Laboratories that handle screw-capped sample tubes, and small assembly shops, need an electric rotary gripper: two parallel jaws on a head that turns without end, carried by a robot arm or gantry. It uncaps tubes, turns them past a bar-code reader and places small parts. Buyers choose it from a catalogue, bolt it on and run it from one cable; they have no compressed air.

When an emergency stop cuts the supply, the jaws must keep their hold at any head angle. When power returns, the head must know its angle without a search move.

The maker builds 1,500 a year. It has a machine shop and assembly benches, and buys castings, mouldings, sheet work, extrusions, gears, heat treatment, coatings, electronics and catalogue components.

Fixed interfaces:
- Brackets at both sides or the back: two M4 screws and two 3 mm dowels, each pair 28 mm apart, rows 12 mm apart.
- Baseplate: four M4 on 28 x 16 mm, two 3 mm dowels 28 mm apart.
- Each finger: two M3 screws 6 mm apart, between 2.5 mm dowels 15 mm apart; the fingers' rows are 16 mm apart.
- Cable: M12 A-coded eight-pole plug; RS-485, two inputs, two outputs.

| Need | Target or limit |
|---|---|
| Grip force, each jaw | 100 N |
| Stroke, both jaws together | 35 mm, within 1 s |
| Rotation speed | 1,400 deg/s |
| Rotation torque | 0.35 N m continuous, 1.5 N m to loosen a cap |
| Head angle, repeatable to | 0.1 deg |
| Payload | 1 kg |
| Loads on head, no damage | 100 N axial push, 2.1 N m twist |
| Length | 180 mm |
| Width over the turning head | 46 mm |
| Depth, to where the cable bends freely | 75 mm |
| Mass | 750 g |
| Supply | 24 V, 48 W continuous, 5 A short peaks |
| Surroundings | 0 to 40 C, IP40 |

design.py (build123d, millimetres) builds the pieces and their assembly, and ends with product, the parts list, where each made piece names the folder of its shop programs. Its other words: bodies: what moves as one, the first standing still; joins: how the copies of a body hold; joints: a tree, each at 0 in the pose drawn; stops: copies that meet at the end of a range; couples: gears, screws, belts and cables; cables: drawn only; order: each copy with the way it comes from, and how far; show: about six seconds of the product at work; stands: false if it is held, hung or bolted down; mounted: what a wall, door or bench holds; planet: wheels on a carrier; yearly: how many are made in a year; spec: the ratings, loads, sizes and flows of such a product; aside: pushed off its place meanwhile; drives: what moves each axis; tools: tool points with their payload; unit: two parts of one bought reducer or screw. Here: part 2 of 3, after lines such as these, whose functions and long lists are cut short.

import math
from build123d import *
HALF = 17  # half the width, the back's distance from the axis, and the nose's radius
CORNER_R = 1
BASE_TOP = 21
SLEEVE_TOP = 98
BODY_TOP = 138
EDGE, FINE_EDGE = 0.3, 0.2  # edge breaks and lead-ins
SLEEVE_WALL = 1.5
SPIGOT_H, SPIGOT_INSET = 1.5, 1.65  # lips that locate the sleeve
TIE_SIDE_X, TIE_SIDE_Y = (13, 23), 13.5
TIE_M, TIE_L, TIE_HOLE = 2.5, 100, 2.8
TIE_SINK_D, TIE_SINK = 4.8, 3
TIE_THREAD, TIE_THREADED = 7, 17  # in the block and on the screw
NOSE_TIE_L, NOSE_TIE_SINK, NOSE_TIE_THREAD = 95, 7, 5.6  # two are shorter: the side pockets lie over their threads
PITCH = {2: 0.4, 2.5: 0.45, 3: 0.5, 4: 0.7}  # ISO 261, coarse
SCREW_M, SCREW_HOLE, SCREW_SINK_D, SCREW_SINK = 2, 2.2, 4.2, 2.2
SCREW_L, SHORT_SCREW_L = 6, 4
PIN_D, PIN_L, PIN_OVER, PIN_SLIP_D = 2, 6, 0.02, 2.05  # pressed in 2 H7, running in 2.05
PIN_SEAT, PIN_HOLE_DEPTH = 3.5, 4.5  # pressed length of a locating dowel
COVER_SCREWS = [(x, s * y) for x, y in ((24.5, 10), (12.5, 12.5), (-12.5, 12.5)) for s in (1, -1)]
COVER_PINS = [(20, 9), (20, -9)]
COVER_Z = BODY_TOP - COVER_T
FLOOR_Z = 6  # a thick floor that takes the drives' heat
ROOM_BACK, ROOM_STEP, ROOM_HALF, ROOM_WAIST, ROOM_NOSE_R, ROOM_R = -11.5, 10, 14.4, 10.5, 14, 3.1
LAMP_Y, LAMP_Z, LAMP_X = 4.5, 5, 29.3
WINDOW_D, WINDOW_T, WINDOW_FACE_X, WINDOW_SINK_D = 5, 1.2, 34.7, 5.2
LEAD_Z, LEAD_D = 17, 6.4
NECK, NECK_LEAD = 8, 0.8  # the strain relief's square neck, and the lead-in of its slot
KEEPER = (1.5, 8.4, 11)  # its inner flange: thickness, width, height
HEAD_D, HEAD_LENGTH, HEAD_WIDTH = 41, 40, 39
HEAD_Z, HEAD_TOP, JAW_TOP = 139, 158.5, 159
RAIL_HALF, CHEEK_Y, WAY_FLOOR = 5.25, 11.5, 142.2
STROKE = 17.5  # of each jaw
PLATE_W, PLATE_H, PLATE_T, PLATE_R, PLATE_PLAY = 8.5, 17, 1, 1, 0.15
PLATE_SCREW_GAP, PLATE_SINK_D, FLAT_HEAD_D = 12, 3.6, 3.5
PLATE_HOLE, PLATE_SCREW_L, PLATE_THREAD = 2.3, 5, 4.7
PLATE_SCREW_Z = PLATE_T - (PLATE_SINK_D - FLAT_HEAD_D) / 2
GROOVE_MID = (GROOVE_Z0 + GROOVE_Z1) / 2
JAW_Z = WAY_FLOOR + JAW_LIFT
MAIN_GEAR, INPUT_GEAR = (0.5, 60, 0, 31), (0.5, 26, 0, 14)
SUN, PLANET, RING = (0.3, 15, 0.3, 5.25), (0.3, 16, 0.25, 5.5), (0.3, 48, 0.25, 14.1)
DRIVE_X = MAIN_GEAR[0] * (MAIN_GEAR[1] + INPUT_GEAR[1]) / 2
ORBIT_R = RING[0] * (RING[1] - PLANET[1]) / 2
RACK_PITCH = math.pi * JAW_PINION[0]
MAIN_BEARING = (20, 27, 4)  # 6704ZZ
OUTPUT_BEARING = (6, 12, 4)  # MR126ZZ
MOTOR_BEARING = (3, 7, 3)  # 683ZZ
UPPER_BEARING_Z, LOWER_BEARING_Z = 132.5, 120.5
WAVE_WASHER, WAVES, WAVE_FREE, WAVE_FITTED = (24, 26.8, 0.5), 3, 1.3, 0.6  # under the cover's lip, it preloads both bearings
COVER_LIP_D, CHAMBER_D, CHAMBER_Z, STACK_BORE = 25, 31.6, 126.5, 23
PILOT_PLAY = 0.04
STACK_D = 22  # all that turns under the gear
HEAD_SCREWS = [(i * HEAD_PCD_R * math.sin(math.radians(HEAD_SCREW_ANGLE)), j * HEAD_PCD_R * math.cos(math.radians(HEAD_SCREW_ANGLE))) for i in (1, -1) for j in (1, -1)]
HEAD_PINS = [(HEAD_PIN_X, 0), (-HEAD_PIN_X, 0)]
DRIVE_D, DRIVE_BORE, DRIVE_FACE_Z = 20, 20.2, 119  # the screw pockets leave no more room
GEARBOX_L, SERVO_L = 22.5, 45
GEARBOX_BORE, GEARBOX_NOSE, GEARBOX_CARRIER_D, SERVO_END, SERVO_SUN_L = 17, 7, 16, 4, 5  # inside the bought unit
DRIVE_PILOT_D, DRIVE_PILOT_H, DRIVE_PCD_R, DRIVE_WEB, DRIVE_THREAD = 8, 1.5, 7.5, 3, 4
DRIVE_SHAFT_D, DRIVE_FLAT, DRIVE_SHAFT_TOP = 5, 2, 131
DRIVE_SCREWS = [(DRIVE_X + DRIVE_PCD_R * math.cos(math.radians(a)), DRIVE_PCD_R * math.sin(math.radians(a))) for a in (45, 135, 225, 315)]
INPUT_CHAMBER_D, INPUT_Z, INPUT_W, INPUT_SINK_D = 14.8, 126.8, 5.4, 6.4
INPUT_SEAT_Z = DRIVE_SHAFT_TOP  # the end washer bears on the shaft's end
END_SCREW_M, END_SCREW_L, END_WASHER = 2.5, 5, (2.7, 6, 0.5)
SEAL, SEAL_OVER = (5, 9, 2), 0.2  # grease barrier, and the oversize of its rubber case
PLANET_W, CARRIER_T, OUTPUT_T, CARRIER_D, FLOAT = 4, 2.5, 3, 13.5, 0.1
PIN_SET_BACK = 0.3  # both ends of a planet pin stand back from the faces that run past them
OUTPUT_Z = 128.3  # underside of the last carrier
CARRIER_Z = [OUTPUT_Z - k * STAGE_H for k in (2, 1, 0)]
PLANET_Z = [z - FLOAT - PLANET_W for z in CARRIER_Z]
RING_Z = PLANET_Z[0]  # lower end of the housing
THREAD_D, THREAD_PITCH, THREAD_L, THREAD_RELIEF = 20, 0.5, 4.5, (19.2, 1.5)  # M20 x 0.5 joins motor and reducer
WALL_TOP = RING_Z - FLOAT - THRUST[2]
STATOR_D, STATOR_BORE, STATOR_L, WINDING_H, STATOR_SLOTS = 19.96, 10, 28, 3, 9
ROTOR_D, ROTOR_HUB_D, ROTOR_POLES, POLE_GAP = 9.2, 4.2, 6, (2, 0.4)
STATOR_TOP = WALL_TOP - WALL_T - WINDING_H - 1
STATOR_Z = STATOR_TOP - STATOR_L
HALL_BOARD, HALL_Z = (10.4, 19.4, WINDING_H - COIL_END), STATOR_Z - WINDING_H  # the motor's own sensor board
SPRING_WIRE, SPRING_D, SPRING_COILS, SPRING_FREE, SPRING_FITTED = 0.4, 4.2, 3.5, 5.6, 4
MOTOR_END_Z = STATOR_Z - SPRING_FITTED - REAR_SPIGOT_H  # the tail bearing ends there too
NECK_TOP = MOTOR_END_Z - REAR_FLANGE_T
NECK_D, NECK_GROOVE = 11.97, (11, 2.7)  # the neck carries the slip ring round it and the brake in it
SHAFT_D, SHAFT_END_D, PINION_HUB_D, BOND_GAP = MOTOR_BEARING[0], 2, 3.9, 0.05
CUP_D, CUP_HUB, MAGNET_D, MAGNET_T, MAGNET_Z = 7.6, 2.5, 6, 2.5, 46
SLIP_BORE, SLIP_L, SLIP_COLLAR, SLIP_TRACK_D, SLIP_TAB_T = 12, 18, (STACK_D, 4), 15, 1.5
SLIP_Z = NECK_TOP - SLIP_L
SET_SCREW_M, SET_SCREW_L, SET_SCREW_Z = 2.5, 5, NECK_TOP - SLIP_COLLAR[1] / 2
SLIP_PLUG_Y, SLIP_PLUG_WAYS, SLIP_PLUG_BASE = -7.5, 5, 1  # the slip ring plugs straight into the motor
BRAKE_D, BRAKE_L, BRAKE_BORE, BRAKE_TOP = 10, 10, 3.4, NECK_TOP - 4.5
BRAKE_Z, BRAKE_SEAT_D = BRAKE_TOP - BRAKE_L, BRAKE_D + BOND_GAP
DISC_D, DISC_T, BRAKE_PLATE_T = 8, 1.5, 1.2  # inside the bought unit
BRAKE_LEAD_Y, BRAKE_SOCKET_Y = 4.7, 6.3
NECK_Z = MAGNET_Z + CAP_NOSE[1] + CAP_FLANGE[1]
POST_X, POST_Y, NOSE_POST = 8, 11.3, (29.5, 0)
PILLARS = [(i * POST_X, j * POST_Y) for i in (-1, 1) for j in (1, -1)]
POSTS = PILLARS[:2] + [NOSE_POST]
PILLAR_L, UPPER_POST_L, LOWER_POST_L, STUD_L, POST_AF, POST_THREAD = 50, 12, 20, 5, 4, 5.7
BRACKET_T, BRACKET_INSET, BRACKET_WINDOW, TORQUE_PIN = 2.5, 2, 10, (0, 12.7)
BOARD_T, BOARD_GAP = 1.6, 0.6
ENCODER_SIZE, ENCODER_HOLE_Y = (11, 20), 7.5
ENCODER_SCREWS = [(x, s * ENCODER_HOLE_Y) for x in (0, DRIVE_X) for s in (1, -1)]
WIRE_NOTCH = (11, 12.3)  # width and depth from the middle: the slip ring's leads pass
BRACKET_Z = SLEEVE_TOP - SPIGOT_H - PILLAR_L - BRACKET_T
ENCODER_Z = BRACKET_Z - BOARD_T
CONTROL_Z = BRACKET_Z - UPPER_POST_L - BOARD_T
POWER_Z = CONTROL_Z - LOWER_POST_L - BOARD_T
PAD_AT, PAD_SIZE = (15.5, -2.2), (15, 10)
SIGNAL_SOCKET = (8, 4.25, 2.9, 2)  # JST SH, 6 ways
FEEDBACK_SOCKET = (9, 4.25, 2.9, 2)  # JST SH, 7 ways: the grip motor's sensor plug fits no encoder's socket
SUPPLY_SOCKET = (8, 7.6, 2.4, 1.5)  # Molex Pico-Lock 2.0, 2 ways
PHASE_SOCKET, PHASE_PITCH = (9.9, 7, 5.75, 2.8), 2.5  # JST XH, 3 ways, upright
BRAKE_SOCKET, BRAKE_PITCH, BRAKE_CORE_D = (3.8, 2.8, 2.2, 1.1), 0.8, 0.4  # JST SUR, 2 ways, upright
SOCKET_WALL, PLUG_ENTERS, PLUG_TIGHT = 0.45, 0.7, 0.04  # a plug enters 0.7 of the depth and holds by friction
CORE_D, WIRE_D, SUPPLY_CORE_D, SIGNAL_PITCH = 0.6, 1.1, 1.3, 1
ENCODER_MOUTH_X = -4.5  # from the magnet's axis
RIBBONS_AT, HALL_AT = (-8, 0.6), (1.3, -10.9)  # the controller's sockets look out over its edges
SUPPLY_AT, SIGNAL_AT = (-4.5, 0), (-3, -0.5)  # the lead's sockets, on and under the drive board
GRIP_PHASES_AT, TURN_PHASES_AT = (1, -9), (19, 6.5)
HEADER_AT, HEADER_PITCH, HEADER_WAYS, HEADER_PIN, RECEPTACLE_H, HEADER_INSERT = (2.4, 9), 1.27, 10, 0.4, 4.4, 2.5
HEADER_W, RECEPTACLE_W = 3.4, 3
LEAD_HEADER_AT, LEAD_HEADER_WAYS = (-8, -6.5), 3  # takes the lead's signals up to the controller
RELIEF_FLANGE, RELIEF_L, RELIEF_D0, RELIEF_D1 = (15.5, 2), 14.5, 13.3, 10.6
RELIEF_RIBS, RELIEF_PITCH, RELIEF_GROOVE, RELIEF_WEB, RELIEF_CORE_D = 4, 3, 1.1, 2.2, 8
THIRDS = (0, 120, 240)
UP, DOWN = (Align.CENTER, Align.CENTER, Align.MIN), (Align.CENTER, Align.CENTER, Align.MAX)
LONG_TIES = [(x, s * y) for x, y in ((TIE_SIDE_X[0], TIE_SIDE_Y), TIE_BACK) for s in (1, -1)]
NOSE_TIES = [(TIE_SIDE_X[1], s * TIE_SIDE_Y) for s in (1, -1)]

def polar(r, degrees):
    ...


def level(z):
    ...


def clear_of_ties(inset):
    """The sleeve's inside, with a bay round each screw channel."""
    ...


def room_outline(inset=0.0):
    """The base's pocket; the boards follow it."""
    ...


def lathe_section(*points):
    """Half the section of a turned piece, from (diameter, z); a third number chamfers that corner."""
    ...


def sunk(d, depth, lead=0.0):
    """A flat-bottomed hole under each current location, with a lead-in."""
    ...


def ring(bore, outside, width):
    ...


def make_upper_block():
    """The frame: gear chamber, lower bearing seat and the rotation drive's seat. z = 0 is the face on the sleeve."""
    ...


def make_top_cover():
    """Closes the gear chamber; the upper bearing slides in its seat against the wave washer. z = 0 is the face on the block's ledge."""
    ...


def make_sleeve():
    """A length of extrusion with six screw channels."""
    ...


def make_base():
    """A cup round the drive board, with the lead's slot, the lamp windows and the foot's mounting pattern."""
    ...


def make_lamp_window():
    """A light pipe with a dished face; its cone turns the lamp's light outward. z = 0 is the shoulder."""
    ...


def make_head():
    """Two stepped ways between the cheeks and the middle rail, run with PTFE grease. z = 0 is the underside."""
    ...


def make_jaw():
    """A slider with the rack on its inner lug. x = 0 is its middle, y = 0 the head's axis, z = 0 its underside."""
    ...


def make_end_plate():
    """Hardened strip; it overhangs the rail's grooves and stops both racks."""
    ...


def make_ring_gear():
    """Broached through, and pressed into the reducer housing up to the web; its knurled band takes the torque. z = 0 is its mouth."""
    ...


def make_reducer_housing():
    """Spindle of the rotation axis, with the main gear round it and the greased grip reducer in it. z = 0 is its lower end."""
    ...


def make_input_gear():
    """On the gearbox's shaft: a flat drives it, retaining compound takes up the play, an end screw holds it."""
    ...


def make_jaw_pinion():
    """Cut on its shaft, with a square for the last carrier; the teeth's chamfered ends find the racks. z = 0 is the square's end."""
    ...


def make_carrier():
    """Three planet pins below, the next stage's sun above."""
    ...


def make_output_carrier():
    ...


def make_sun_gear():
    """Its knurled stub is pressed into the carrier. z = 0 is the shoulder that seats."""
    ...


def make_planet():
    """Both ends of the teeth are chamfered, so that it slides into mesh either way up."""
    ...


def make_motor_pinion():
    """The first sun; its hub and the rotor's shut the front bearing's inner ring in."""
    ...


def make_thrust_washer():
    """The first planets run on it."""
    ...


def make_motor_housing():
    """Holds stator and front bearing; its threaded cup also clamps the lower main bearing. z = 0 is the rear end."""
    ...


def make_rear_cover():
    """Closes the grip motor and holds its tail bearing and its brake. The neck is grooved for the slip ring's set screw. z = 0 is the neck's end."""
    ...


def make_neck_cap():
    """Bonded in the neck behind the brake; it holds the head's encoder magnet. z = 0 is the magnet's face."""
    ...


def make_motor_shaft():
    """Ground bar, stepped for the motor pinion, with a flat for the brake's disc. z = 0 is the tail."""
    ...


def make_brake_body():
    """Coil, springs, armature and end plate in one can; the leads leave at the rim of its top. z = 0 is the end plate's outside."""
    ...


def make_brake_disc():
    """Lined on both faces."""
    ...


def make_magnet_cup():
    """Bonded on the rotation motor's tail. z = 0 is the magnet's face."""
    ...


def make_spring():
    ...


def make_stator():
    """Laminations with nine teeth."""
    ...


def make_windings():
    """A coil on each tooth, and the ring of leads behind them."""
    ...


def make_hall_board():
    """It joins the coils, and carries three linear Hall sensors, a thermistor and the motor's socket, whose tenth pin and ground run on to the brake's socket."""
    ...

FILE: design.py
def make_rotor():
    """Six magnets on a steel hub, which reaches up to the front bearing."""
    with BuildPart() as rotor:
        Cylinder(ROTOR_D / 2, STATOR_L, align=UP)
        with PolarLocations(ROTOR_D / 2, ROTOR_POLES):
            Box(*POLE_GAP, STATOR_L, align=UP, mode=Mode.SUBTRACT)
        Cylinder(ROTOR_HUB_D / 2, STATOR_L + WALL_TOP - MOTOR_BEARING[2] - STATOR_TOP, align=UP)
        Hole((SHAFT_D + BOND_GAP) / 2)
    return rotor.part


def make_slip_ring_rotor():
    collar_d, collar_h = SLIP_COLLAR
    with BuildPart() as rotor:
        Cylinder(SLIP_TRACK_D / 2, SLIP_L, align=UP)
        with Locations((0, 0, SLIP_L)):
            Cylinder(collar_d / 2, collar_h, align=DOWN)
        Hole(SLIP_BORE / 2)
        with Locations(Plane((-collar_d / 2, 0, SET_SCREW_Z - SLIP_Z), z_dir=(-1, 0, 0))):
            sunk(SET_SCREW_M, collar_d / 2)
    return rotor.part


def make_slip_ring_plug():
    """Two rows of pins on the rotor's collar."""
    with BuildPart() as plug:
        Box(SLIP_PLUG_WAYS * HEADER_PITCH, 2 * HEADER_PITCH, SLIP_PLUG_BASE, align=UP)
        with GridLocations(HEADER_PITCH, HEADER_PITCH, SLIP_PLUG_WAYS, 2):
            Box(HEADER_PIN, HEADER_PIN, HALL_Z - RECEPTACLE_H + HEADER_INSERT - NECK_TOP, align=UP)
    return plug.part


def make_slip_ring_stator():
    """The brush housing; its forked tab lies loosely round a pin."""
    with BuildPart() as stator:
        Cylinder(STACK_D / 2, SLIP_L - SLIP_COLLAR[1] - FLOAT, align=UP)
        Box(3 * PIN_D, TORQUE_PIN[1] + PIN_D, SLIP_TAB_T, align=(Align.CENTER, Align.MIN, Align.MIN))
        with BuildSketch():
            with Locations((0, TORQUE_PIN[1] + PIN_D / 2)):
                SlotCenterToCenter(PIN_D + FLOAT * 4, PIN_D + FLOAT, rotation=90)
        extrude(amount=SLIP_TAB_T, mode=Mode.SUBTRACT)
        Hole(SLIP_TRACK_D / 2 + FLOAT / 2)
    return stator.part


# ================================================================ rotation drive, bought as one unit; z = 0 is its front face
def make_gearbox_case():
    with BuildPart() as case:
        revolve(lathe_section((DRIVE_SHAFT_D + FLOAT, DRIVE_PILOT_H), (DRIVE_PILOT_D - PILOT_PLAY / 2, DRIVE_PILOT_H, EDGE), (DRIVE_PILOT_D - PILOT_PLAY / 2, 0), (DRIVE_D, 0, EDGE),
                              (DRIVE_D, -GEARBOX_L), (GEARBOX_BORE, -GEARBOX_L), (GEARBOX_BORE, -GEARBOX_NOSE), (DRIVE_SHAFT_D + FLOAT, -GEARBOX_NOSE)), Axis.Z)
        with PolarLocations(DRIVE_PCD_R, 4, 45):
            sunk(SCREW_M, DRIVE_THREAD)
    return case.part


def make_gearbox_output():
    """Planet carriers and output shaft, with a flat and an end thread."""
    top, front, rear, sun_end = DRIVE_SHAFT_TOP - DRIVE_FACE_Z, -GEARBOX_NOSE - FLOAT, 1 - GEARBOX_L, SERVO_SUN_L + 0.5 - GEARBOX_L
    with BuildPart() as output:
        revolve(lathe_section((0, top), (DRIVE_SHAFT_D, top, EDGE), (DRIVE_SHAFT_D, front), (GEARBOX_CARRIER_D, front), (GEARBOX_CARRIER_D, rear),
                              (SHAFT_D + 1, rear), (SHAFT_D + 1, sun_end), (0, sun_end)), Axis.Z)
        with Locations((DRIVE_FLAT, 0, INPUT_Z - DRIVE_FACE_Z)):
            Box(DRIVE_SHAFT_D, DRIVE_SHAFT_D, top, align=(Align.MIN, Align.CENTER, Align.MIN), mode=Mode.SUBTRACT)
        with Locations((0, 0, top)):
            sunk(END_SCREW_M, END_SCREW_L + 1)
    return output.part


def make_servo_stator():
    front, rear, bore = -GEARBOX_L, -GEARBOX_L - SERVO_L, SHAFT_D + FLOAT
    with BuildPart() as stator:
        revolve(lathe_section((bore, front), (DRIVE_D, front, EDGE), (DRIVE_D, rear, EDGE), (bore, rear), (bore, rear + SERVO_END),
                              (STATOR_BORE, rear + SERVO_END), (STATOR_BORE, front - SERVO_END), (bore, front - SERVO_END)), Axis.Z)
    return stator.part


def make_servo_rotor():
    """With the gearbox's first sun in front, and a tail for the encoder magnet."""
    sun_end, tail = SERVO_SUN_L - GEARBOX_L, MAGNET_Z + MAGNET_T - DRIVE_FACE_Z
    front, rear = -GEARBOX_L - SERVO_END - FLOAT, -GEARBOX_L - SERVO_L + SERVO_END + FLOAT
    with BuildPart() as rotor:
        revolve(lathe_section((0, sun_end), (SHAFT_D, sun_end), (SHAFT_D, front), (ROTOR_D, front), (ROTOR_D, rear), (SHAFT_D, rear), (SHAFT_D, tail, EDGE), (0, tail)), Axis.Z)
    return rotor.part


# ================================================================ bracket and boards
def bracket_outline():
    with BuildSketch() as outline:
        add(clear_of_ties(BRACKET_INSET))
        with Locations((ROOM_BACK + FLOAT * 2, 0)):  # finger room over the controller's sockets
            Rectangle(HALF, 2 * HALF, align=(Align.MAX, Align.CENTER), mode=Mode.SUBTRACT)
        with Locations((0, -WIRE_NOTCH[1])):
            RectangleRounded(WIRE_NOTCH[0], HALF, CORNER_R, align=(Align.CENTER, Align.MAX), mode=Mode.SUBTRACT)
        fillet([v for v in outline.vertices() if abs(v.Y) > HALF - BRACKET_INSET - 0.01], CORNER_R)
    return outline.sketch


def make_bracket():
    """Carries both encoder boards, the board stack and the slip ring's torque pin."""
    with BuildPart() as bracket:
        extrude(bracket_outline(), amount=BRACKET_T)
        with Locations((0, 0), (DRIVE_X, 0)):
            Hole(BRACKET_WINDOW / 2)
        with Locations(*PILLARS):
            Hole(SCREW_HOLE / 2)
        with Locations(*ENCODER_SCREWS, NOSE_POST):
            Hole(SCREW_M / 2)
        with Locations(TORQUE_PIN):
            Hole(PIN_D / 2)
    return bracket.part


def board_outline(notched=False):
    with BuildSketch() as outline:
        add(room_outline(BOARD_GAP))
        if notched:
            with Locations((0, -WIRE_NOTCH[1])):
                RectangleRounded(WIRE_NOTCH[0], HALF, CORNER_R, align=(Align.CENTER, Align.MAX), mode=Mode.SUBTRACT)
    return outline.sketch


def encoder_outline():
    with BuildSketch() as outline:
        RectangleRounded(*ENCODER_SIZE, 2 * CORNER_R)
    return outline.sketch


def bare_board(outline, thickness, holes):
    with BuildPart() as board:
        extrude(outline, amount=thickness)
        with Locations(*holes):
            Hole(SCREW_HOLE / 2)
    return board.part


def make_drive_board():
    return bare_board(board_outline(), BOARD_T, POSTS)


def make_controller_board():
    return bare_board(board_outline(notched=True), BOARD_T, POSTS)


def make_encoder_board():
    return bare_board(encoder_outline(), BOARD_T, ENCODER_SCREWS[:2])


def make_thermal_pad():
    """As squeezed, by a fifth, between the drive board and the base's floor."""
    with BuildPart() as pad:
        Box(*PAD_SIZE, POWER_Z - FLOOR_Z, align=UP)
    return pad.part


def plug_section(size, tight=0.0):
    """A plug's nose, with two corners off as its key."""
    width, _, height, _ = size
    with BuildSketch() as section:
        Rectangle(width - 2 * SOCKET_WALL + tight, height - 2 * SOCKET_WALL + tight)
        chamfer(section.vertices().group_by(Axis.Y)[-1], SOCKET_WALL)
    return section.sketch


def make_socket(size):
    """The mouth lies on z = 0 and looks up; the side on the board, if it lies flat, is -y."""
    width, depth, height, _ = size
    with BuildPart() as socket:
        Box(width, height, depth, align=DOWN)
        extrude(plug_section(size), amount=-PLUG_ENTERS * depth, mode=Mode.SUBTRACT)
    return socket.part


def make_plug(size):
    width, depth, height, out = size
    with BuildPart() as plug:
        extrude(plug_section(size, PLUG_TIGHT), amount=-PLUG_ENTERS * depth)
        Box(width - SOCKET_WALL, height - SOCKET_WALL, out, align=UP)
    return plug.part


def make_stacking_header(ways):
    with BuildPart() as header:
        for z in (0, LOWER_POST_L - RECEPTACLE_H - HEADER_INSERT):
            with Locations((0, 0, z)):
                Box(ways * HEADER_PITCH, HEADER_W, HEADER_INSERT, align=UP)
        with GridLocations(HEADER_PITCH, HEADER_PITCH, ways, 2):
            Box(HEADER_PIN, HEADER_PIN, LOWER_POST_L - RECEPTACLE_H + HEADER_INSERT, align=UP)
    return header.part


def make_header_receptacle(ways):
    with BuildPart() as receptacle:
        Box(ways * HEADER_PITCH + HEADER_PIN, RECEPTACLE_W, RECEPTACLE_H, align=UP)
        with GridLocations(HEADER_PITCH, HEADER_PITCH, ways, 2):
            Box(HEADER_PIN, HEADER_PIN, HEADER_INSERT + 0.5, align=UP, mode=Mode.SUBTRACT)
    return receptacle.part


# ================================================================ the lead, bought overmoulded
def make_strain_relief():
    """z = 0 is the case's back; the ribs alternate, so that it bends every way."""
    flange_d, flange_t = RELIEF_FLANGE
    with BuildPart() as relief:
        revolve(lathe_section((0, 0), (flange_d, 0), (flange_d, flange_t, EDGE), (RELIEF_D0, flange_t), (RELIEF_D1, RELIEF_L, EDGE), (0, RELIEF_L)), Axis.Z)
        for k in range(RELIEF_RIBS):
            with BuildSketch(level(RELIEF_L - RELIEF_PITCH * (k + 1))):
                Circle(flange_d / 2)
                Circle(RELIEF_CORE_D / 2, mode=Mode.SUBTRACT)
                Rectangle(flange_d + 1, RELIEF_WEB, rotation=90 * k, mode=Mode.SUBTRACT)
            extrude(amount=RELIEF_GROOVE, mode=Mode.SUBTRACT)
        Box(NECK, NECK, SLEEVE_WALL, align=DOWN)
        with Locations((0, 0, -SLEEVE_WALL)):
            Box(KEEPER[1], KEEPER[2], KEEPER[0], align=DOWN)
        Hole(LEAD_D / 2)
    return relief.part


# ================================================================ standard parts
def make_cap_screw(m, length):
    """ISO 4762."""
    head, key = {2: (3.8, 1.5), 2.5: (4.5, 2)}[m]
    with BuildPart() as screw:
        revolve(lathe_section((0, m), (head, m, m / 10), (head, 0), (m, 0), (m, -length, 0.6 * PITCH[m]), (0, -length)), Axis.Z)
        with BuildSketch(level(m)):
            RegularPolygon(key / 2, 6, major_radius=False)
        extrude(amount=-0.55 * m, mode=Mode.SUBTRACT)
    return screw.part


def make_flat_screw():
    """JCIS 10-70 type 3, M2: a small countersunk head with a cross recess."""
    cone = (FLAT_HEAD_D - SCREW_M) / 2
    with BuildPart() as screw:
        revolve(lathe_section((0, 0), (FLAT_HEAD_D, 0), (SCREW_M, -cone), (SCREW_M, -PLATE_SCREW_L, 0.25), (0, -PLATE_SCREW_L)), Axis.Z)
        with BuildSketch(), PolarLocations(0, 2, angular_range=180):
            Rectangle(SCREW_M, PITCH[SCREW_M])
        extrude(amount=-cone, taper=10, mode=Mode.SUBTRACT)
    return screw.part


def make_set_screw():
    """ISO 4026. z = 0 is its top."""
    key = 1.3
    with BuildPart() as screw:
        revolve(lathe_section((0, 0), (SET_SCREW_M, 0), (SET_SCREW_M, -SET_SCREW_L, EDGE), (0, -SET_SCREW_L)), Axis.Z)
        with BuildSketch():
            RegularPolygon(key / 2, 6, major_radius=False)
        extrude(amount=-1.5 * key, mode=Mode.SUBTRACT)
    return screw.part


def make_wave_washer():
    """At its working height."""
    bore, outside, thickness = WAVE_WASHER
    rise = (WAVE_FITTED - thickness) / 2
    waved = lambda d: Edge.make_spline([(*polar(d / 2, a), rise + rise * math.cos(math.radians(WAVES * a))) for a in range(0, 360, 5)], periodic=True)
    with BuildPart() as washer:
        extrude(Face.make_surface_from_curves(waved(bore), waved(outside)), amount=thickness, dir=(0, 0, 1))
    return washer.part


def make_dowel():
    with BuildPart() as pin:
        Cylinder((PIN_D + PIN_OVER) / 2, PIN_L, align=UP)
        chamfer(pin.edges().filter_by(GeomType.CIRCLE), PIN_D / 10)
    return pin.part


def make_standoff(length):
    """M2, with its stud up. z = 0 is the face that seats."""
    with BuildPart() as standoff:
        with BuildSketch():
            RegularPolygon(POST_AF / 2, 6, major_radius=False)
        extrude(amount=-length)
        Cylinder(SCREW_M / 2, STUD_L, align=UP)
        chamfer(standoff.edges().group_by(Axis.Z)[-1], 0.25)
        with Locations(Plane((0, 0, -length), z_dir=(0, 0, -1))):
            sunk(SCREW_M, POST_THREAD)
    return standoff.part


def make_bearing_ring(size, outer):
    """A ring of a deep-groove ball bearing, with its raceway; the shields are left off"""
    bore, outside, width = size
    middle, ball = (bore + outside) / 4, (outside - bore) * 0.26
    seat, land = (outside / 2, middle + 0.3 * ball) if outer else (bore / 2, middle - 0.3 * ball)
    with BuildPart() as race:
        with BuildSketch(Plane.XZ) as section:
            with Locations(((seat + land) / 2, width / 2)):
                Rectangle(abs(seat - land), width)
            chamfer(section.vertices().group_by(Axis.X)[-1 if outer else 0], FLOAT)
            with Locations((middle, width / 2)):
                Circle(0.52 * ball, mode=Mode.SUBTRACT)
        revolve(axis=Axis.Z)
    return race.part


def make_bearing_balls(size, count):
    bore, outside, width = size
    middle, ball = (bore + outside) / 4, (outside - bore) * 0.26
    with BuildPart() as balls:
        with BuildSketch(Plane.XZ):  # the cage
            with Locations((middle, width / 2 + 0.25 * ball)):
                Rectangle(0.35 * ball, 0.8 * ball)
        revolve(axis=Axis.Z)
        with Locations((0, 0, width / 2)), PolarLocations(middle, count):
            Sphere(ball / 2)
    return balls.part


def make_shaft_seal():
    shaft, outside, width = SEAL[0], SEAL[1] + SEAL_OVER, SEAL[2]
    with BuildPart() as seal:
        revolve(lathe_section((outside, 0, EDGE), (outside, width), (outside - 1.2, width), (outside - 1.2, 0.7), (shaft + 1.6, 0.7),
                              (shaft + 0.8, width - 0.2), (shaft, width - 0.3), (shaft, width - 0.7), (shaft + 1, 0)), Axis.Z)
    return seal.part


def make_magnet(d, thickness):
    with BuildPart() as magnet:
        Cylinder(d / 2, thickness, align=UP)
        chamfer(magnet.edges().filter_by(GeomType.CIRCLE), FLOAT)
    return magnet.part


# ================================================================ places
def lying(x, y, board_z, size, side, turn=0):
    """A socket that lies on a board's face (side 1: on top, -1: underneath), with its mouth toward the back unless it is turned."""
    return Pos(x, y, board_z + side * size[2] / 2) * Rot(0, 0, turn) * Location(Plane((0, 0, 0), x_dir=(0, -side, 0), z_dir=(-1, 0, 0)))


ENCODER_PLACES = [lying(x + ENCODER_MOUTH_X, 0, ENCODER_Z, SIGNAL_SOCKET, -1) for x in (0, DRIVE_X)]
RIBBON_PLACES = [lying(*RIBBONS_AT, CONTROL_Z, SIGNAL_SOCKET, -1), lying(*RIBBONS_AT, CONTROL_Z + BOARD_T, SIGNAL_SOCKET, 1)]
LEAD_PLACE, HALL_PLACE = lying(*SIGNAL_AT, POWER_Z, SIGNAL_SOCKET, -1), lying(*HALL_AT, CONTROL_Z + BOARD_T, FEEDBACK_SOCKET, 1, 90)

SIGNAL_PLACES = [*ENCODER_PLACES, *RIBBON_PLACES, LEAD_PLACE]
SUPPLY_PLACE = lying(*SUPPLY_AT, POWER_Z + BOARD_T, SUPPLY_SOCKET, 1)
PHASE_PLACES = [Pos(x, y, POWER_Z + BOARD_T + PHASE_SOCKET[1]) for x, y in (GRIP_PHASES_AT, TURN_PHASES_AT)]
PLANET_PLACES = [Rot(0, 0, a) * Pos(ORBIT_R, 0, z) for z in PLANET_Z for a in THIRDS]
DRIVE_PLACE = Pos(DRIVE_X, 0, DRIVE_FACE_Z)
INPUT_TURN = Rot(0, 0, 180 / INPUT_GEAR[1])  # a gap faces the main gear's tooth
SUN_TURN = Rot(0, 0, 180 / SUN[1])  # a gap faces each planet
PLATE_PLACES = [Location(Plane((s * (HEAD_LENGTH / 2 - PLATE_T), 0, GROOVE_MID), x_dir=(0, 1, 0), z_dir=(s, 0, 0))) for s in (1, -1)]
FLIP = Rot(180, 0, 0)
BRAKE_PLACE = Pos(0, BRAKE_SOCKET_Y, HALL_Z - BRAKE_SOCKET[1]) * FLIP

if __name__ == "__main__":
    jaw, end_plate, window = make_jaw(), make_end_plate(), make_lamp_window()
    planet, carrier, sun = make_planet(), make_carrier(), make_sun_gear()
    screw, short_screw, flat_screw = make_cap_screw(SCREW_M, SCREW_L), make_cap_screw(SCREW_M, SHORT_SCREW_L), make_flat_screw()
    tie, nose_tie = make_cap_screw(TIE_M, TIE_L), make_cap_screw(TIE_M, NOSE_TIE_L)
    dowel, magnet, encoder = make_dowel(), make_magnet(MAGNET_D, MAGNET_T), make_encoder_board()
    pillar, upper_post, lower_post = make_standoff(PILLAR_L), make_standoff(UPPER_POST_L), make_standoff(LOWER_POST_L)
    main_outer, main_inner, main_balls = make_bearing_ring(MAIN_BEARING, True), make_bearing_ring(MAIN_BEARING, False), make_bearing_balls(MAIN_BEARING, 18)
    motor_outer, motor_inner, motor_balls = make_bearing_ring(MOTOR_BEARING, True), make_bearing_ring(MOTOR_BEARING, False), make_bearing_balls(MOTOR_BEARING, 7)
    signal_socket, signal_plug, phase_socket, phase_plug = make_socket(SIGNAL_SOCKET), make_plug(SIGNAL_SOCKET), make_socket(PHASE_SOCKET), make_plug(PHASE_SOCKET)
    main_places = [Pos(0, 0, z) for z in (LOWER_BEARING_Z, UPPER_BEARING_Z)]
    motor_places = [Pos(0, 0, z) for z in (WALL_TOP - MOTOR_BEARING[2], MOTOR_END_Z)]
    assembly = Compound(children=[
        Pos(0, 0, SLEEVE_TOP) * make_upper_block(),  # Upper block-1
        Pos(0, 0, COVER_Z) * make_top_cover(),  # Top cover-1
        Pos(0, 0, BASE_TOP) * make_sleeve(),  # Sleeve-1
        Pos(0, 0, 0) * make_base(),  # Base-1
        *[Pos(x, y, TIE_SINK) * FLIP * tie for x, y in LONG_TIES],  # Case screw
        *[Pos(x, y, NOSE_TIE_SINK) * FLIP * nose_tie for x, y in NOSE_TIES],  # Short case screw
        *[Pos(x, y, BODY_TOP - SCREW_SINK) * screw for x, y in COVER_SCREWS],  # Cover screw
        *[Pos(x, y, COVER_Z - PIN_SEAT) * dowel for x, y in COVER_PINS],  # Cover dowel
        *[Pos(WINDOW_FACE_X - WINDOW_T, s * LAMP_Y, LAMP_Z) * Rot(0, 90, 0) * window for s in (1, -1)],  # Lamp window
        DRIVE_PLACE * make_gearbox_case(),  # Gearbox case-1
        DRIVE_PLACE * INPUT_TURN * make_gearbox_output(),  # Gearbox output-1
        DRIVE_PLACE * make_servo_stator(),  # Rotation stator-1
        DRIVE_PLACE * make_servo_rotor(),  # Rotation rotor-1
        *[Pos(x, y, DRIVE_FACE_Z + DRIVE_WEB) * screw for x, y in DRIVE_SCREWS],  # Gearbox screw
        Pos(DRIVE_X, 0, CHAMBER_Z - SEAL[2]) * make_shaft_seal(),  # Shaft seal-1
        Pos(DRIVE_X, 0, INPUT_Z) * INPUT_TURN * make_input_gear(),  # Input gear-1
        Pos(DRIVE_X, 0, INPUT_SEAT_Z) * ring(*END_WASHER),  # End washer-1
        Pos(DRIVE_X, 0, INPUT_SEAT_Z + END_WASHER[2]) * make_cap_screw(END_SCREW_M, END_SCREW_L),  # End screw-1
        Pos(0, 0, UPPER_BEARING_Z + MAIN_BEARING[2]) * make_wave_washer(),  # Wave washer-1
        *[place * main_outer for place in main_places],  # Main bearing outer ring
        *[place * main_inner for place in main_places],  # Main bearing inner ring
        *[place * main_balls for place in main_places],  # Main bearing balls
        Pos(0, 0, RING_Z) * make_reducer_housing(),  # Reducer housing-1
        Pos(0, 0, RING_Z) * make_ring_gear(),  # Ring gear-1
        Pos(0, 0, HEAD_Z) * make_head(),  # Head-1
        *[Pos(x, y, WAY_FLOOR - SCREW_SINK) * screw for x, y in HEAD_SCREWS],  # Head screw
        *[Pos(x, y, BODY_TOP - PIN_SEAT) * dowel for x, y in HEAD_PINS],  # Head dowel
        *[Rot(0, 0, a) * Pos(STROKE / 2, 0, JAW_Z) * jaw for a in (0, 180)],  # Jaw
        *[place * end_plate for place in PLATE_PLACES],  # End plate
        *[place * Pos(0, s * PLATE_SCREW_GAP / 2, PLATE_SCREW_Z) * flat_screw for place in PLATE_PLACES for s in (1, -1)],  # End plate screw
        Pos(0, 0, OUTPUT_Z) * make_jaw_pinion(),  # Jaw pinion-1
        Pos(0, 0, BODY_TOP - OUTPUT_BEARING[2]) * make_bearing_ring(OUTPUT_BEARING, True),  # Pinion bearing outer ring-1
        Pos(0, 0, BODY_TOP - OUTPUT_BEARING[2]) * make_bearing_ring(OUTPUT_BEARING, False),  # Pinion bearing inner ring-1
        Pos(0, 0, BODY_TOP - OUTPUT_BEARING[2]) * make_bearing_balls(OUTPUT_BEARING, 10),  # Pinion bearing balls-1
        Pos(0, 0, OUTPUT_Z) * make_output_carrier(),  # Output carrier-1
        *[Pos(0, 0, z) * carrier for z in CARRIER_Z[:2]],  # Carrier
        *[Pos(0, 0, z + CARRIER_T) * SUN_TURN * sun for z in CARRIER_Z[:2]],  # Sun gear
        *[place * planet for place in PLANET_PLACES],  # Planet
        *[place * Pos(0, 0, PIN_SET_BACK) * dowel for place in PLANET_PLACES],  # Planet pin
        Pos(0, 0, WALL_TOP) * make_thrust_washer(),  # Thrust washer-1
        Pos(0, 0, WALL_TOP) * SUN_TURN * make_motor_pinion(),  # Motor pinion-1
        Pos(0, 0, MOTOR_END_Z) * make_motor_housing(),  # Motor housing-1
        Pos(0, 0, STATOR_Z) * make_stator(),  # Grip stator-1
        Pos(0, 0, STATOR_Z) * make_windings(),  # Grip windings-1
        Pos(0, 0, HALL_Z) * make_hall_board(),  # Grip sensor board-1
        Pos(0, SLIP_PLUG_Y, HALL_Z - RECEPTACLE_H) * make_header_receptacle(SLIP_PLUG_WAYS),  # Grip socket-1
        Pos(0, 0, STATOR_Z) * make_rotor(),  # Grip rotor-1
        Pos(0, 0, BRAKE_Z) * make_motor_shaft(),  # Motor shaft-1
        *[place * motor_outer for place in motor_places],  # Motor bearing outer ring
        *[place * motor_inner for place in motor_places],  # Motor bearing inner ring
        *[place * motor_balls for place in motor_places],  # Motor bearing balls
        Pos(0, 0, NECK_Z) * make_rear_cover(),  # Rear cover-1
        Pos(0, 0, BRAKE_Z) * make_brake_body(),  # Grip brake-1
        Pos(0, 0, BRAKE_Z + BRAKE_PLATE_T) * make_brake_disc(),  # Grip brake disc-1
        BRAKE_PLACE * make_socket(BRAKE_SOCKET),  # Brake socket-1
        BRAKE_PLACE * make_plug(BRAKE_SOCKET),  # Brake plug-1
        Pos(0, 0, MAGNET_Z) * make_neck_cap(),  # Neck cap-1
        Pos(0, 0, STATOR_Z - SPRING_FITTED) * make_spring(),  # Preload spring-1
        Pos(DRIVE_X, 0, MAGNET_Z) * make_magnet_cup(),  # Magnet cup-1
        *[Pos(x, 0, MAGNET_Z) * magnet for x in (0, DRIVE_X)],  # Encoder magnet
        Pos(0, 0, SLIP_Z) * make_slip_ring_rotor(),  # Slip ring rotor-1
        Pos(0, SLIP_PLUG_Y, NECK_TOP) * make_slip_ring_plug(),  # Slip ring plug-1
        Pos(-NECK_GROOVE[0] / 2 - SET_SCREW_L, 0, SET_SCREW_Z) * Rot(0, -90, 0) * make_set_screw(),  # Set screw-1
        Pos(0, 0, SLIP_Z) * make_slip_ring_stator(),  # Slip ring stator-1
        *[Pos(x, y, SLEEVE_TOP - SPIGOT_H) * pillar for x, y in PILLARS],  # Pillar
        Pos(0, 0, BRACKET_Z) * make_bracket(),  # Bracket-1
        Pos(*TORQUE_PIN, BRACKET_Z) * dowel,  # Torque pin-1
        *[Pos(x, y, BRACKET_Z) * FLIP * screw for x, y in PILLARS[2:]],  # Bracket screw
        *[Pos(x, 0, ENCODER_Z) * encoder for x in (0, DRIVE_X)],  # Encoder board
        *[Pos(x, y, ENCODER_Z) * FLIP * short_screw for x, y in ENCODER_SCREWS],  # Encoder screw
        *[Pos(x, y, BRACKET_Z) * upper_post for x, y in POSTS],  # Upper standoff
        Pos(0, 0, CONTROL_Z) * make_controller_board(),  # Controller board-1
        *[Pos(x, y, CONTROL_Z) * lower_post for x, y in POSTS],  # Lower standoff
        Pos(0, 0, POWER_Z) * make_drive_board(),  # Drive board-1
        *[Pos(x, y, POWER_Z) * FLIP * screw for x, y in POSTS],  # Board screw
        Pos(*PAD_AT, FLOOR_Z) * make_thermal_pad(),  # Thermal pad-1
        Pos(*HEADER_AT, POWER_Z + BOARD_T) * make_stacking_header(HEADER_WAYS),  # Stacking header-1
        Pos(*HEADER_AT, CONTROL_Z - RECEPTACLE_H) * make_header_receptacle(HEADER_WAYS),  # Header receptacle-1
        Pos(*LEAD_HEADER_AT, POWER_Z + BOARD_T) * make_stacking_header(LEAD_HEADER_WAYS),  # Lead header-1
        Pos(*LEAD_HEADER_AT, CONTROL_Z - RECEPTACLE_H) * make_header_receptacle(LEAD_HEADER_WAYS),  # Lead receptacle-1
        *[place * signal_socket for place in SIGNAL_PLACES],  # Signal socket
        *[place * signal_plug for place in SIGNAL_PLACES],  # Signal plug
        HALL_PLACE * make_socket(FEEDBACK_SOCKET),  # Feedback socket-1
        HALL_PLACE * make_plug(FEEDBACK_SOCKET),  # Feedback plug-1
        *[place * phase_socket for place in PHASE_PLACES],  # Motor socket
        *[place * phase_plug for place in PHASE_PLACES],  # Motor plug
        SUPPLY_PLACE * make_socket(SUPPLY_SOCKET),  # Supply socket-1
        SUPPLY_PLACE * make_plug(SUPPLY_SOCKET),  # Supply plug-1
        Location(Plane((-HALF, 0, LEAD_Z), x_dir=(0, 1, 0), z_dir=(-1, 0, 0))) * make_strain_relief(),  # Strain relief-1
    ])


# ================================================================ the product
def made(name, material, finish, **more):
    return {name: {"folder": name.lower().replace(" ", "_"), "material": material, "finish": finish, **more}}


def bought(name, what, material=None, finish=None, grams=None, **more):
    given = {"bought": what, "material": material, "finish": finish, "grams": grams, **more}
    return {name: {key: value for key, value in given.items() if value is not None}}


def thread(male, d, start, end, pitch=None):
    return {"male": male, "d": d, "pitch": pitch or PITCH[d], "from": list(start), "to": list(end)}


def standoff(name, length, grams):
    threads = [thread(True, SCREW_M, (0, 0, 0), (0, 0, STUD_L)), thread(False, SCREW_M, (0, 0, -length), (0, 0, POST_THREAD - length))]
    return bought(name, f"male-female hexagon standoff M2 x {length} + {STUD_L}, 4 across flats", "brass", "brass", grams, threads=threads)


def case_screw(name, length, grams):
    threads = [thread(True, TIE_M, (0, 0, TIE_THREADED - length), (0, 0, -length))]
    return bought(name, f"extra long socket cap screw M{TIE_M} x {length}, grade 12.9", "steel", "blackened steel", grams, threads=threads)


def bearing(name, number, size, *grams):
    what = "ball bearing {}, {} x {} x {}".format(number, *size)
    return {f"{name} {part}": {"bought": what, "material": "bearing steel", "finish": "ground steel", "grams": g} for part, g in zip(BEARING_PARTS, grams)}


def some(name, *numbers):
    return [f"{name}-{n}" for n in numbers]


def each(name, count):
    return some(name, *range(1, count + 1))


def put(copies, way=None, travel=None):
    step = {"put": [copies] if isinstance(copies, str) else copies}
    return {**step, "from": way, "travel": travel} if way else step


def hinge(name, on, moves, at, **more):
    return {"name": name, "type": "hinge", "on": on, "moves": moves, "at": list(at), "axis": [0, 0, 1], **more}


def cable(d, finish, *points, body="case"):
    return {"d": d, "finish": finish, "through": [[body, list(at), list(way)] for at, way in points]}


def plug_end(place, size, across=0.0):
    return tuple((place * Pos(across, 0, size[3])).position)


ALUMINIUM, ALLOY_STEEL, CASE_STEEL = "aluminium 6061-T6", "alloy steel 42CrMo4", "case-hardening steel 16MnCr5"
BLACK, HEAD_BLACK, BLUE_GREY = "#38373a anodised", "#3a3a3d anodised", "#93aabb anodised"
TURN_OHMS, GRIP_OHMS, BRAKE_OHMS = 5.5, 6.5, 400  # lead to lead, cold
SERVO = f"brushless servo motor 20 x 45, 24 V 11 W, 22 mN m, 2.9 A peak, {TURN_OHMS} ohm, with planetary gearbox 9.7:1"
FRAMELESS = f"frameless brushless motor 20 x 28, 24 V 7.5 W, 20 mN m, 0.85 A peak, {GRIP_OHMS} ohm, with linear Hall sensors, thermistor and sockets"
BRAKE = f"spring-applied power-off brake {BRAKE_D} x {BRAKE_L}, 0.02 N m, 24 V 1.5 W, {BRAKE_OHMS} ohm, flatted bore {SHAFT_D}, with leads"
SLIP_RING = "through-bore slip ring 12 x 22 x 18, 10 circuits of 1 A, 300 rpm, with set-screw collar and plug"
ABOVE, BELOW, BACK, NOSE, NEAR, FAR = [0, 0, 1], [0, 0, -1], [-1, 0, 0], [1, 0, 0], [0, -1, 0], [0, 1, 0]
PHASE_COLOURS = ("red plastic", "yellow plastic", "blue plastic")
CORE_COLOURS = [f"{colour} plastic" for colour in ("red", "black", "white", "green", "yellow", "grey", "orange", "blue")]
STAGES = [some("Planet", *range(3 * k + 1, 3 * k + 4)) for k in range(3)]
STAGE_PINS = [some("Planet pin", *range(3 * k + 1, 3 * k + 4)) for k in range(3)]
CARRIERS = ["Carrier-1", "Carrier-2", "Output carrier-1"]
SUNS = ["Motor pinion-1", "Sun gear-1", "Sun gear-2"]
GRIP_STATOR = ["Grip stator-1", "Grip windings-1", "Grip sensor board-1", "Grip socket-1", "Brake socket-1"]
GRIP_BRAKE = ["Grip brake-1", "Grip brake disc-1"]
SHAFTS = ["grip rotor", "first carrier", "second carrier", "pinion"]
BEARING_PARTS = ("outer ring", "inner ring", "balls")
MAIN_BEARINGS = [[f"Main bearing {part}-{n}" for part in BEARING_PARTS] for n in (1, 2)]
MOTOR_BEARINGS = [[f"Motor bearing {part}-{n}" for part in BEARING_PARTS] for n in (1, 2)]
SIGNAL_BOARDS = [*each("Encoder board", 2), "Controller board-1", "Controller board-1", "Drive board-1"]
CONNECTORS = [(f"Signal socket-{n}", f"Signal plug-{n}", board) for n, board in enumerate(SIGNAL_BOARDS, 1)] + [("Supply socket-1", "Supply plug-1", "Drive board-1")]
CONNECTORS += [(f"Motor socket-{n}", f"Motor plug-{n}", "Drive board-1") for n in (1, 2)] + [("Feedback socket-1", "Feedback plug-1", "Controller board-1")]
WIRE_BEND, CORE_BEND, WIRE_GAP, RIBBON_LOOP, RIBBON_TWIST = 3.5, 1.9, 1.3, 4, 16
GRIP_LEADS_X, BRAKE_BEND = -3.7, 1.7
SLIP_LEAD_Z, SERVO_LEAD_Z = SLIP_Z + 4, DRIVE_FACE_Z - GEARBOX_L - SERVO_L + 3
CORES_X = SLEEVE_WALL + KEEPER[0] - HALF
RUN_ACROSS = round(STROKE // RACK_PITCH * RACK_PITCH, 3)  # the whole teeth of a stroke


def slip_ring_lead(d, colour, x, drop_y, *points):
    """Out of the brush housing and down the sleeve's wall."""
    return cable(d, colour, ((x, -math.sqrt((STACK_D / 2) ** 2 - x**2), SLIP_LEAD_Z), NEAR), ((x, drop_y, SLIP_LEAD_Z - WIRE_BEND), BELOW), *points)


def grip_leads():
    """From the slip ring's brushes: three phases to the drive board, the brake's core and six sensor cores to the controller."""
    wall = -STACK_D / 2 - WIRE_BEND
    for k, colour in enumerate(PHASE_COLOURS):
        x = GRIP_LEADS_X + (k - 1) * WIRE_D
        yield slip_ring_lead(WIRE_D, colour, x, wall, ((x, wall, CONTROL_Z), BELOW), (plug_end(PHASE_PLACES[0], PHASE_SOCKET, (k - 1) * PHASE_PITCH), BELOW))
    for way, colour in zip(ways(7), CORE_COLOURS):
        x, y, z = plug_end(HALL_PLACE, FEEDBACK_SOCKET, way)
        yield slip_ring_lead(CORE_D, colour, x, y - CORE_BEND, ((x, y - CORE_BEND, z + CORE_BEND), BELOW), ((x, y, z), FAR))


def brake_leads():
    """From the coil up the rear cover's notch, under the slip ring's hub, to the motor's sensor board."""
    for s, colour in zip((1, -1), CORE_COLOURS):
        x, y, z = plug_end(BRAKE_PLACE, BRAKE_SOCKET, s * BRAKE_PITCH / 2)
        yield cable(BRAKE_CORE_D, colour, *[((x, BRAKE_LEAD_Y, height), ABOVE) for height in (BRAKE_TOP, NECK_TOP - BRAKE_BEND)], ((x, y, z), ABOVE), body="head")


def turn_leads():
    """The rotation motor's leads run down between two screw channels."""
    for k, colour in enumerate(PHASE_COLOURS):
        x = sum(TIE_SIDE_X) / 2 + (k - 1) * WIRE_GAP
        y = math.sqrt((DRIVE_D / 2) ** 2 - (x - DRIVE_X) ** 2)
        yield cable(WIRE_D, colour, ((x, y, SERVO_LEAD_Z), (0, 1, 0)), ((x, y + WIRE_BEND, SERVO_LEAD_Z - WIRE_BEND), BELOW), ((x, y + WIRE_BEND, CONTROL_Z + BOARD_T), BELOW),
                    (plug_end(PHASE_PLACES[1], PHASE_SOCKET, (k - 1) * PHASE_PITCH), BELOW))


def ways(count):
    """Where the contacts of a signal plug lie, from its middle."""
    return [(k - (count - 1) / 2) * SIGNAL_PITCH for k in range(count)]


def encoder_leads():
    """A ribbon of six cores from each encoder board, pin to like pin, in a loop at the back that lets its plug come out; the long one has a half twist."""
    for way, colour in zip(ways(6), CORE_COLOURS):
        start, (x, y, z) = plug_end(ENCODER_PLACES[0], SIGNAL_SOCKET, way), plug_end(RIBBON_PLACES[0], SIGNAL_SOCKET, way)
        yield cable(CORE_D, colour, (start, BACK), ((x, start[1], start[2]), BACK), *[((x - RIBBON_LOOP, y, height), BELOW) for height in (start[2] - RIBBON_LOOP, z + RIBBON_LOOP)], ((x, y, z), NOSE))
        start, (x, y, z) = plug_end(ENCODER_PLACES[1], SIGNAL_SOCKET, way), plug_end(RIBBON_PLACES[1], SIGNAL_SOCKET, way)
        first, last = Vector(start), Vector(start[0] - RIBBON_TWIST, y, z + 2 * CORE_BEND)
        on_edge = (first + last) / 2 + Vector(0, 0, way), (last - first + Vector(RIBBON_TWIST / 3, 0, 0)).normalized()
        yield cable(CORE_D, colour, (start, BACK), on_edge, (last, BACK), ((x, y, last.Z), BACK), ((x - CORE_BEND, y, z + CORE_BEND), BELOW), ((x, y, z), NOSE))


def lead_cores():
    """Two cores to the top of the drive board, six round its edge to its underside."""
    for s, colour in zip((1, -1), CORE_COLOURS):
        yield cable(SUPPLY_CORE_D, colour, ((CORES_X, s, LEAD_Z + SIGNAL_PITCH), NOSE), (plug_end(SUPPLY_PLACE, SUPPLY_SOCKET, -s), NOSE))
    for way, colour in zip(ways(6), CORE_COLOURS[2:]):
        start, drop_x, (x, y, z) = LEAD_Z - SIGNAL_PITCH, CORES_X + CORE_BEND, plug_end(LEAD_PLACE, SIGNAL_SOCKET, way)
        yield cable(CORE_D, colour, ((CORES_X, 0.9 * way, start), NOSE), *[((drop_x, y, height), BELOW) for height in (start - CORE_BEND, z + CORE_BEND)], ((drop_x + CORE_BEND, y, z), NOSE), ((x, y, z), NOSE))


product = {
    "name": "Electric rotary gripper, 100 N, 35 mm stroke, endless rotation",
    "yearly": 1500,
    "pieces": {
        **made("Upper block", ALUMINIUM, BLACK), **made("Top cover", ALUMINIUM, BLACK), **made("Base", ALUMINIUM, BLACK),
        **made("Sleeve", "aluminium 6063-T6", BLUE_GREY), **made("Lamp window", "acrylic", "#8e9194 plastic"),
        **made("Head", ALUMINIUM, HEAD_BLACK), **made("Jaw", CASE_STEEL, "blackened steel"), **made("End plate", "spring steel", "blackened steel"),
        **made("Reducer housing", ALLOY_STEEL, "steel", threads=[thread(True, THREAD_D, (0, 0, 0), (0, 0, THREAD_L), THREAD_PITCH)]),
        **made("Input gear", ALLOY_STEEL, "steel"), **made("Jaw pinion", CASE_STEEL, "steel"),
        **made("Output carrier", ALLOY_STEEL, "steel"), **made("Carrier", ALLOY_STEEL, "steel"),
        **made("Sun gear", CASE_STEEL, "steel"), **made("Planet", CASE_STEEL, "steel"), **made("Motor pinion", ALLOY_STEEL, "steel"),
        **made("Thrust washer", "spring steel", "steel"),
        **made("Motor housing", ALUMINIUM, "aluminium", threads=[thread(False, THREAD_D, (0, 0, RING_Z + THREAD_L + 1 - MOTOR_END_Z), (0, 0, WALL_TOP + THREAD_RELIEF[1] - MOTOR_END_Z), THREAD_PITCH)]),
        **made("Rear cover", ALUMINIUM, "aluminium"), **made("Motor shaft", "hardened shaft steel", "steel"),
        **made("Magnet cup", "brass C360", "brass"), **made("Preload spring", "spring steel", "steel"), **made("Bracket", "aluminium 5052-H32", "aluminium"),
        **made("Drive board", "FR4", "green"), **made("Controller board", "FR4", "green"), **made("Encoder board", "FR4", "green"),
        **made("Ring gear", ALLOY_STEEL, "steel"), **made("Neck cap", ALUMINIUM, "aluminium"),
        **bought("Gearbox case", SERVO, "steel", "steel", 22, threads=[thread(False, SCREW_M, (*polar(DRIVE_PCD_R, a), 0), (*polar(DRIVE_PCD_R, a), -DRIVE_THREAD)) for a in (45, 135, 225, 315)]),
        **bought("Gearbox output", SERVO, "hardened steel", "steel", 14, threads=[thread(False, END_SCREW_M, (0, 0, DRIVE_SHAFT_TOP - DRIVE_FACE_Z), (0, 0, DRIVE_SHAFT_TOP - DRIVE_FACE_Z - END_SCREW_L - 1))]),
        **bought("Rotation stator", SERVO, "steel and copper", "black paint", 55), **bought("Rotation rotor", SERVO, "steel with neodymium magnets", "nickel", 20),
        **bought("Grip stator", FRAMELESS, "laminated silicon steel", "steel", 30), **bought("Grip windings", FRAMELESS, "copper", "copper", 11),
        **bought("Grip rotor", FRAMELESS, "steel with neodymium magnets", "nickel", 12),
        **bought("Grip sensor board", FRAMELESS, "FR4", "green", 0.5), **bought("Grip socket", FRAMELESS, "LCP and bronze", "black plastic", 0.15),
        **bought("Brake socket", FRAMELESS, "PA9T", "white plastic", 0.03), **bought("Brake plug", "keyed plug JST SUR, 2 ways, 0.5 A", "PA66", "white plastic", 0.02),
        **bought("Grip brake", BRAKE, "steel and copper", "nickel", 4.3), **bought("Grip brake disc", BRAKE, "steel with friction linings", "steel", 0.4),
        **bought("Slip ring rotor", SLIP_RING, "gold-plated rings on an aluminium hub", "gold", 6,
                 threads=[thread(False, SET_SCREW_M, (-SLIP_COLLAR[0] / 2, 0, SET_SCREW_Z - SLIP_Z), (-SLIP_BORE / 2, 0, SET_SCREW_Z - SLIP_Z))]),
        **bought("Slip ring plug", SLIP_RING, "LCP and brass", "black plastic", 0.1), **bought("Slip ring stator", SLIP_RING, "PBT", "black plastic", 6),
        **bearing("Main bearing", "6704ZZ", MAIN_BEARING, 2.7, 2.2, 0.8), **bearing("Pinion bearing", "MR126ZZ", OUTPUT_BEARING, 1.1, 0.6, 0.2),
        **bearing("Motor bearing", "683ZZ", MOTOR_BEARING, 0.26, 0.14, 0.05),
        **bought("Wave washer", f"wave spring washer for bearing 6704, 26.8 x 24 x 0.5, {WAVES} waves, {WAVE_FREE} free, 58 N at {WAVE_FITTED}", "spring steel", "steel", 0.44, flexible=True),
        **bought("Shaft seal", "rotary shaft seal 5 x 9 x 2, NBR", "rubber NBR", "black rubber", 0.2),
        **bought("Encoder magnet", "magnet 6 x 2.5, magnetised across", "neodymium", "nickel", 0.5),
        **case_screw("Case screw", TIE_L, 4), **case_screw("Short case screw", NOSE_TIE_L, 3.8), **bought("Set screw", "ISO4026 M2.5x5"),
        **bought("End screw", "ISO4762 M2.5x5"), **bought("End washer", "ISO7089 M2.5"),
        **{name: {"bought": "ISO4762 M2x6", "finish": "blackened steel"} for name in ("Cover screw", "Gearbox screw", "Head screw", "Bracket screw", "Board screw")},
        **bought("Encoder screw", "ISO4762 M2x4"),
        **bought("End plate screw", "small-head countersunk screw JCIS 10-70 type 3, M2 x 5", "steel", "blackened steel", 0.14, threads=[thread(True, SCREW_M, (0, 0, -PLATE_T), (0, 0, -PLATE_SCREW_L))]),
        **{name: {"bought": "hardened ground dowel pin 2 x 6, oversize +0.02", "material": "hardened steel, 60 HRC", "finish": "ground steel", "grams": 0.15}
           for name in ("Cover dowel", "Head dowel", "Planet pin", "Torque pin")},
        **standoff("Pillar", PILLAR_L, 5.8), **standoff("Upper standoff", UPPER_POST_L, 1.4), **standoff("Lower standoff", LOWER_POST_L, 2.3),
        **bought("Thermal pad", "thermal gap pad 15 x 10 x 3.5, 3 W/mK", "silicone", "#b9a0b4 rubber", 1.4),
        **bought("Stacking header", "stacking pin header 2 x 10, 1.27 mm pitch, 1 A", "LCP and brass", "black plastic", 0.7),

        **bought("Header receptacle", "pin socket 2 x 10, 1.27 mm pitch, 1 A", "LCP and bronze", "black plastic", 0.3),
        **bought("Lead header", "stacking pin header 2 x 3, 1.27 mm pitch, 1 A", "LCP and brass", "black plastic", 0.2),
        **bought("Lead receptacle", "pin socket 2 x 3, 1.27 mm pitch, 1 A", "LCP and bronze", "black plastic", 0.1),
        **bought("Signal socket", "socket JST SH, 6 ways, side entry, 1 A", "PA9T", "white plastic", 0.15), **bought("Signal plug", "keyed plug JST SH, 6 ways, 1 A", "PBT", "white plastic", 0.08),
        **bought("Feedback socket", "socket JST SH, 7 ways, side entry, 1 A", "PA9T", "white plastic", 0.17), **bought("Feedback plug", "keyed plug JST SH, 7 ways, 1 A", "PBT", "white plastic", 0.09),
        **bought("Motor socket", "socket JST XH, 3 ways, upright, 3 A", "PA66", "white plastic", 0.35), **bought("Motor plug", "keyed plug JST XH, 3 ways, 3 A", "PA66", "white plastic", 0.3),
        **bought("Supply socket", "socket Molex Pico-Lock 2.0, 2 ways, 6.5 A", "PA9T", "black plastic", 0.2), **bought("Supply plug", "keyed plug Molex Pico-Lock 2.0, 2 ways, 6.5 A", "PBT", "black plastic", 0.1),
        **bought("Strain relief", "strain relief, moulded on an 8-core lead of 200 mm with M12 A plug", "TPU", "#2b2b2d rubber", 2),
    },
    "bodies": {
        "case": ["Upper block-1"],
        "head": ["Reducer housing-1", "Ring gear-1", "Head-1", "Motor housing-1", "Rear cover-1", *GRIP_STATOR, "Slip ring rotor-1", "Slip ring plug-1", "Set screw-1", "Thrust washer-1", "Encoder magnet-1",
                 "Grip brake-1", "Brake plug-1", "Neck cap-1",
                 "Pinion bearing outer ring-1", "Pinion bearing balls-1", *each("Main bearing inner ring", 2), *each("Main bearing balls", 2),
                 *each("Motor bearing outer ring", 2), *each("Motor bearing balls", 2),
                 *each("Head screw", 4), *each("Head dowel", 2), *each("End plate", 2), *each("End plate screw", 4)],
        "input gear": ["Input gear-1", "Gearbox output-1", "End washer-1", "End screw-1"],
        "rotation rotor": ["Rotation rotor-1", "Magnet cup-1", "Encoder magnet-2"],
        "far jaw": ["Jaw-1"], "near jaw": ["Jaw-2"],
        "pinion": ["Jaw pinion-1", "Pinion bearing inner ring-1", CARRIERS[2], *STAGE_PINS[2]],
        "second carrier": [CARRIERS[1], SUNS[2], *STAGE_PINS[1]],
        "first carrier": [CARRIERS[0], SUNS[1], *STAGE_PINS[0]],
        "grip rotor": ["Motor shaft-1", SUNS[0], "Grip rotor-1", "Grip brake disc-1", "Preload spring-1", *each("Motor bearing inner ring", 2)],
        **{f"planet {n}": [f"Planet-{n}"] for n in range(1, 10)},
    },
    # Every screw and standoff goes in with medium-strength threadlocker.
    "joins": [
        *[[pin, "Upper block-1", "press"] for pin in each("Cover dowel", 2)], *[[pin, "Reducer housing-1", "press"] for pin in each("Head dowel", 2)],
        *[[pin, carrier_, "press"] for pins, carrier_ in zip(STAGE_PINS, CARRIERS) for pin in pins], ["Torque pin-1", "Bracket-1", "press"],
        ["Sun gear-1", "Carrier-1", "press"], ["Sun gear-2", "Carrier-2", "press"], ["Motor pinion-1", "Motor shaft-1", "press"],
        ["Pinion bearing inner ring-1", "Jaw pinion-1", "press"], ["Ring gear-1", "Reducer housing-1", "press"], ["Shaft seal-1", "Upper block-1", "press"],
        ["Motor bearing outer ring-1", "Motor housing-1", "press"], ["Motor bearing outer ring-2", "Rear cover-1", "press"],
        ["Motor housing-1", "Reducer housing-1", "glue"],  # threadlocker: this thread turns both ways
        ["Input gear-1", "Gearbox output-1", "glue"], ["Rear cover-1", "Motor housing-1", "glue"],
        ["Grip stator-1", "Motor housing-1", "glue"], ["Grip rotor-1", "Motor shaft-1", "glue"],
        ["Grip brake-1", "Rear cover-1", "glue"], ["Neck cap-1", "Rear cover-1", "glue"],  # retaining compound for 150 C
        ["Brake plug-1", "Brake socket-1", "press"],
        ["Magnet cup-1", "Rotation rotor-1", "glue"], ["Encoder magnet-1", "Neck cap-1", "glue"], ["Encoder magnet-2", "Magnet cup-1", "glue"],
        ["Thermal pad-1", "Base-1", "glue"],  # it holds by its own tack
        *[[pipe, "Base-1", "glue"] for pipe in each("Lamp window", 2)],
        *[[socket, board, "solder"] for socket, _, board in CONNECTORS],
        *[[plug, socket, "press"] for socket, plug, _ in CONNECTORS],  # the plugs hold by contacts and detents, the supply's by its latch
        *[[header, "Drive board-1", "solder"] for header in ("Stacking header-1", "Lead header-1")],
        *[[receptacle, "Controller board-1", "solder"] for receptacle in ("Header receptacle-1", "Lead receptacle-1")],
    ],
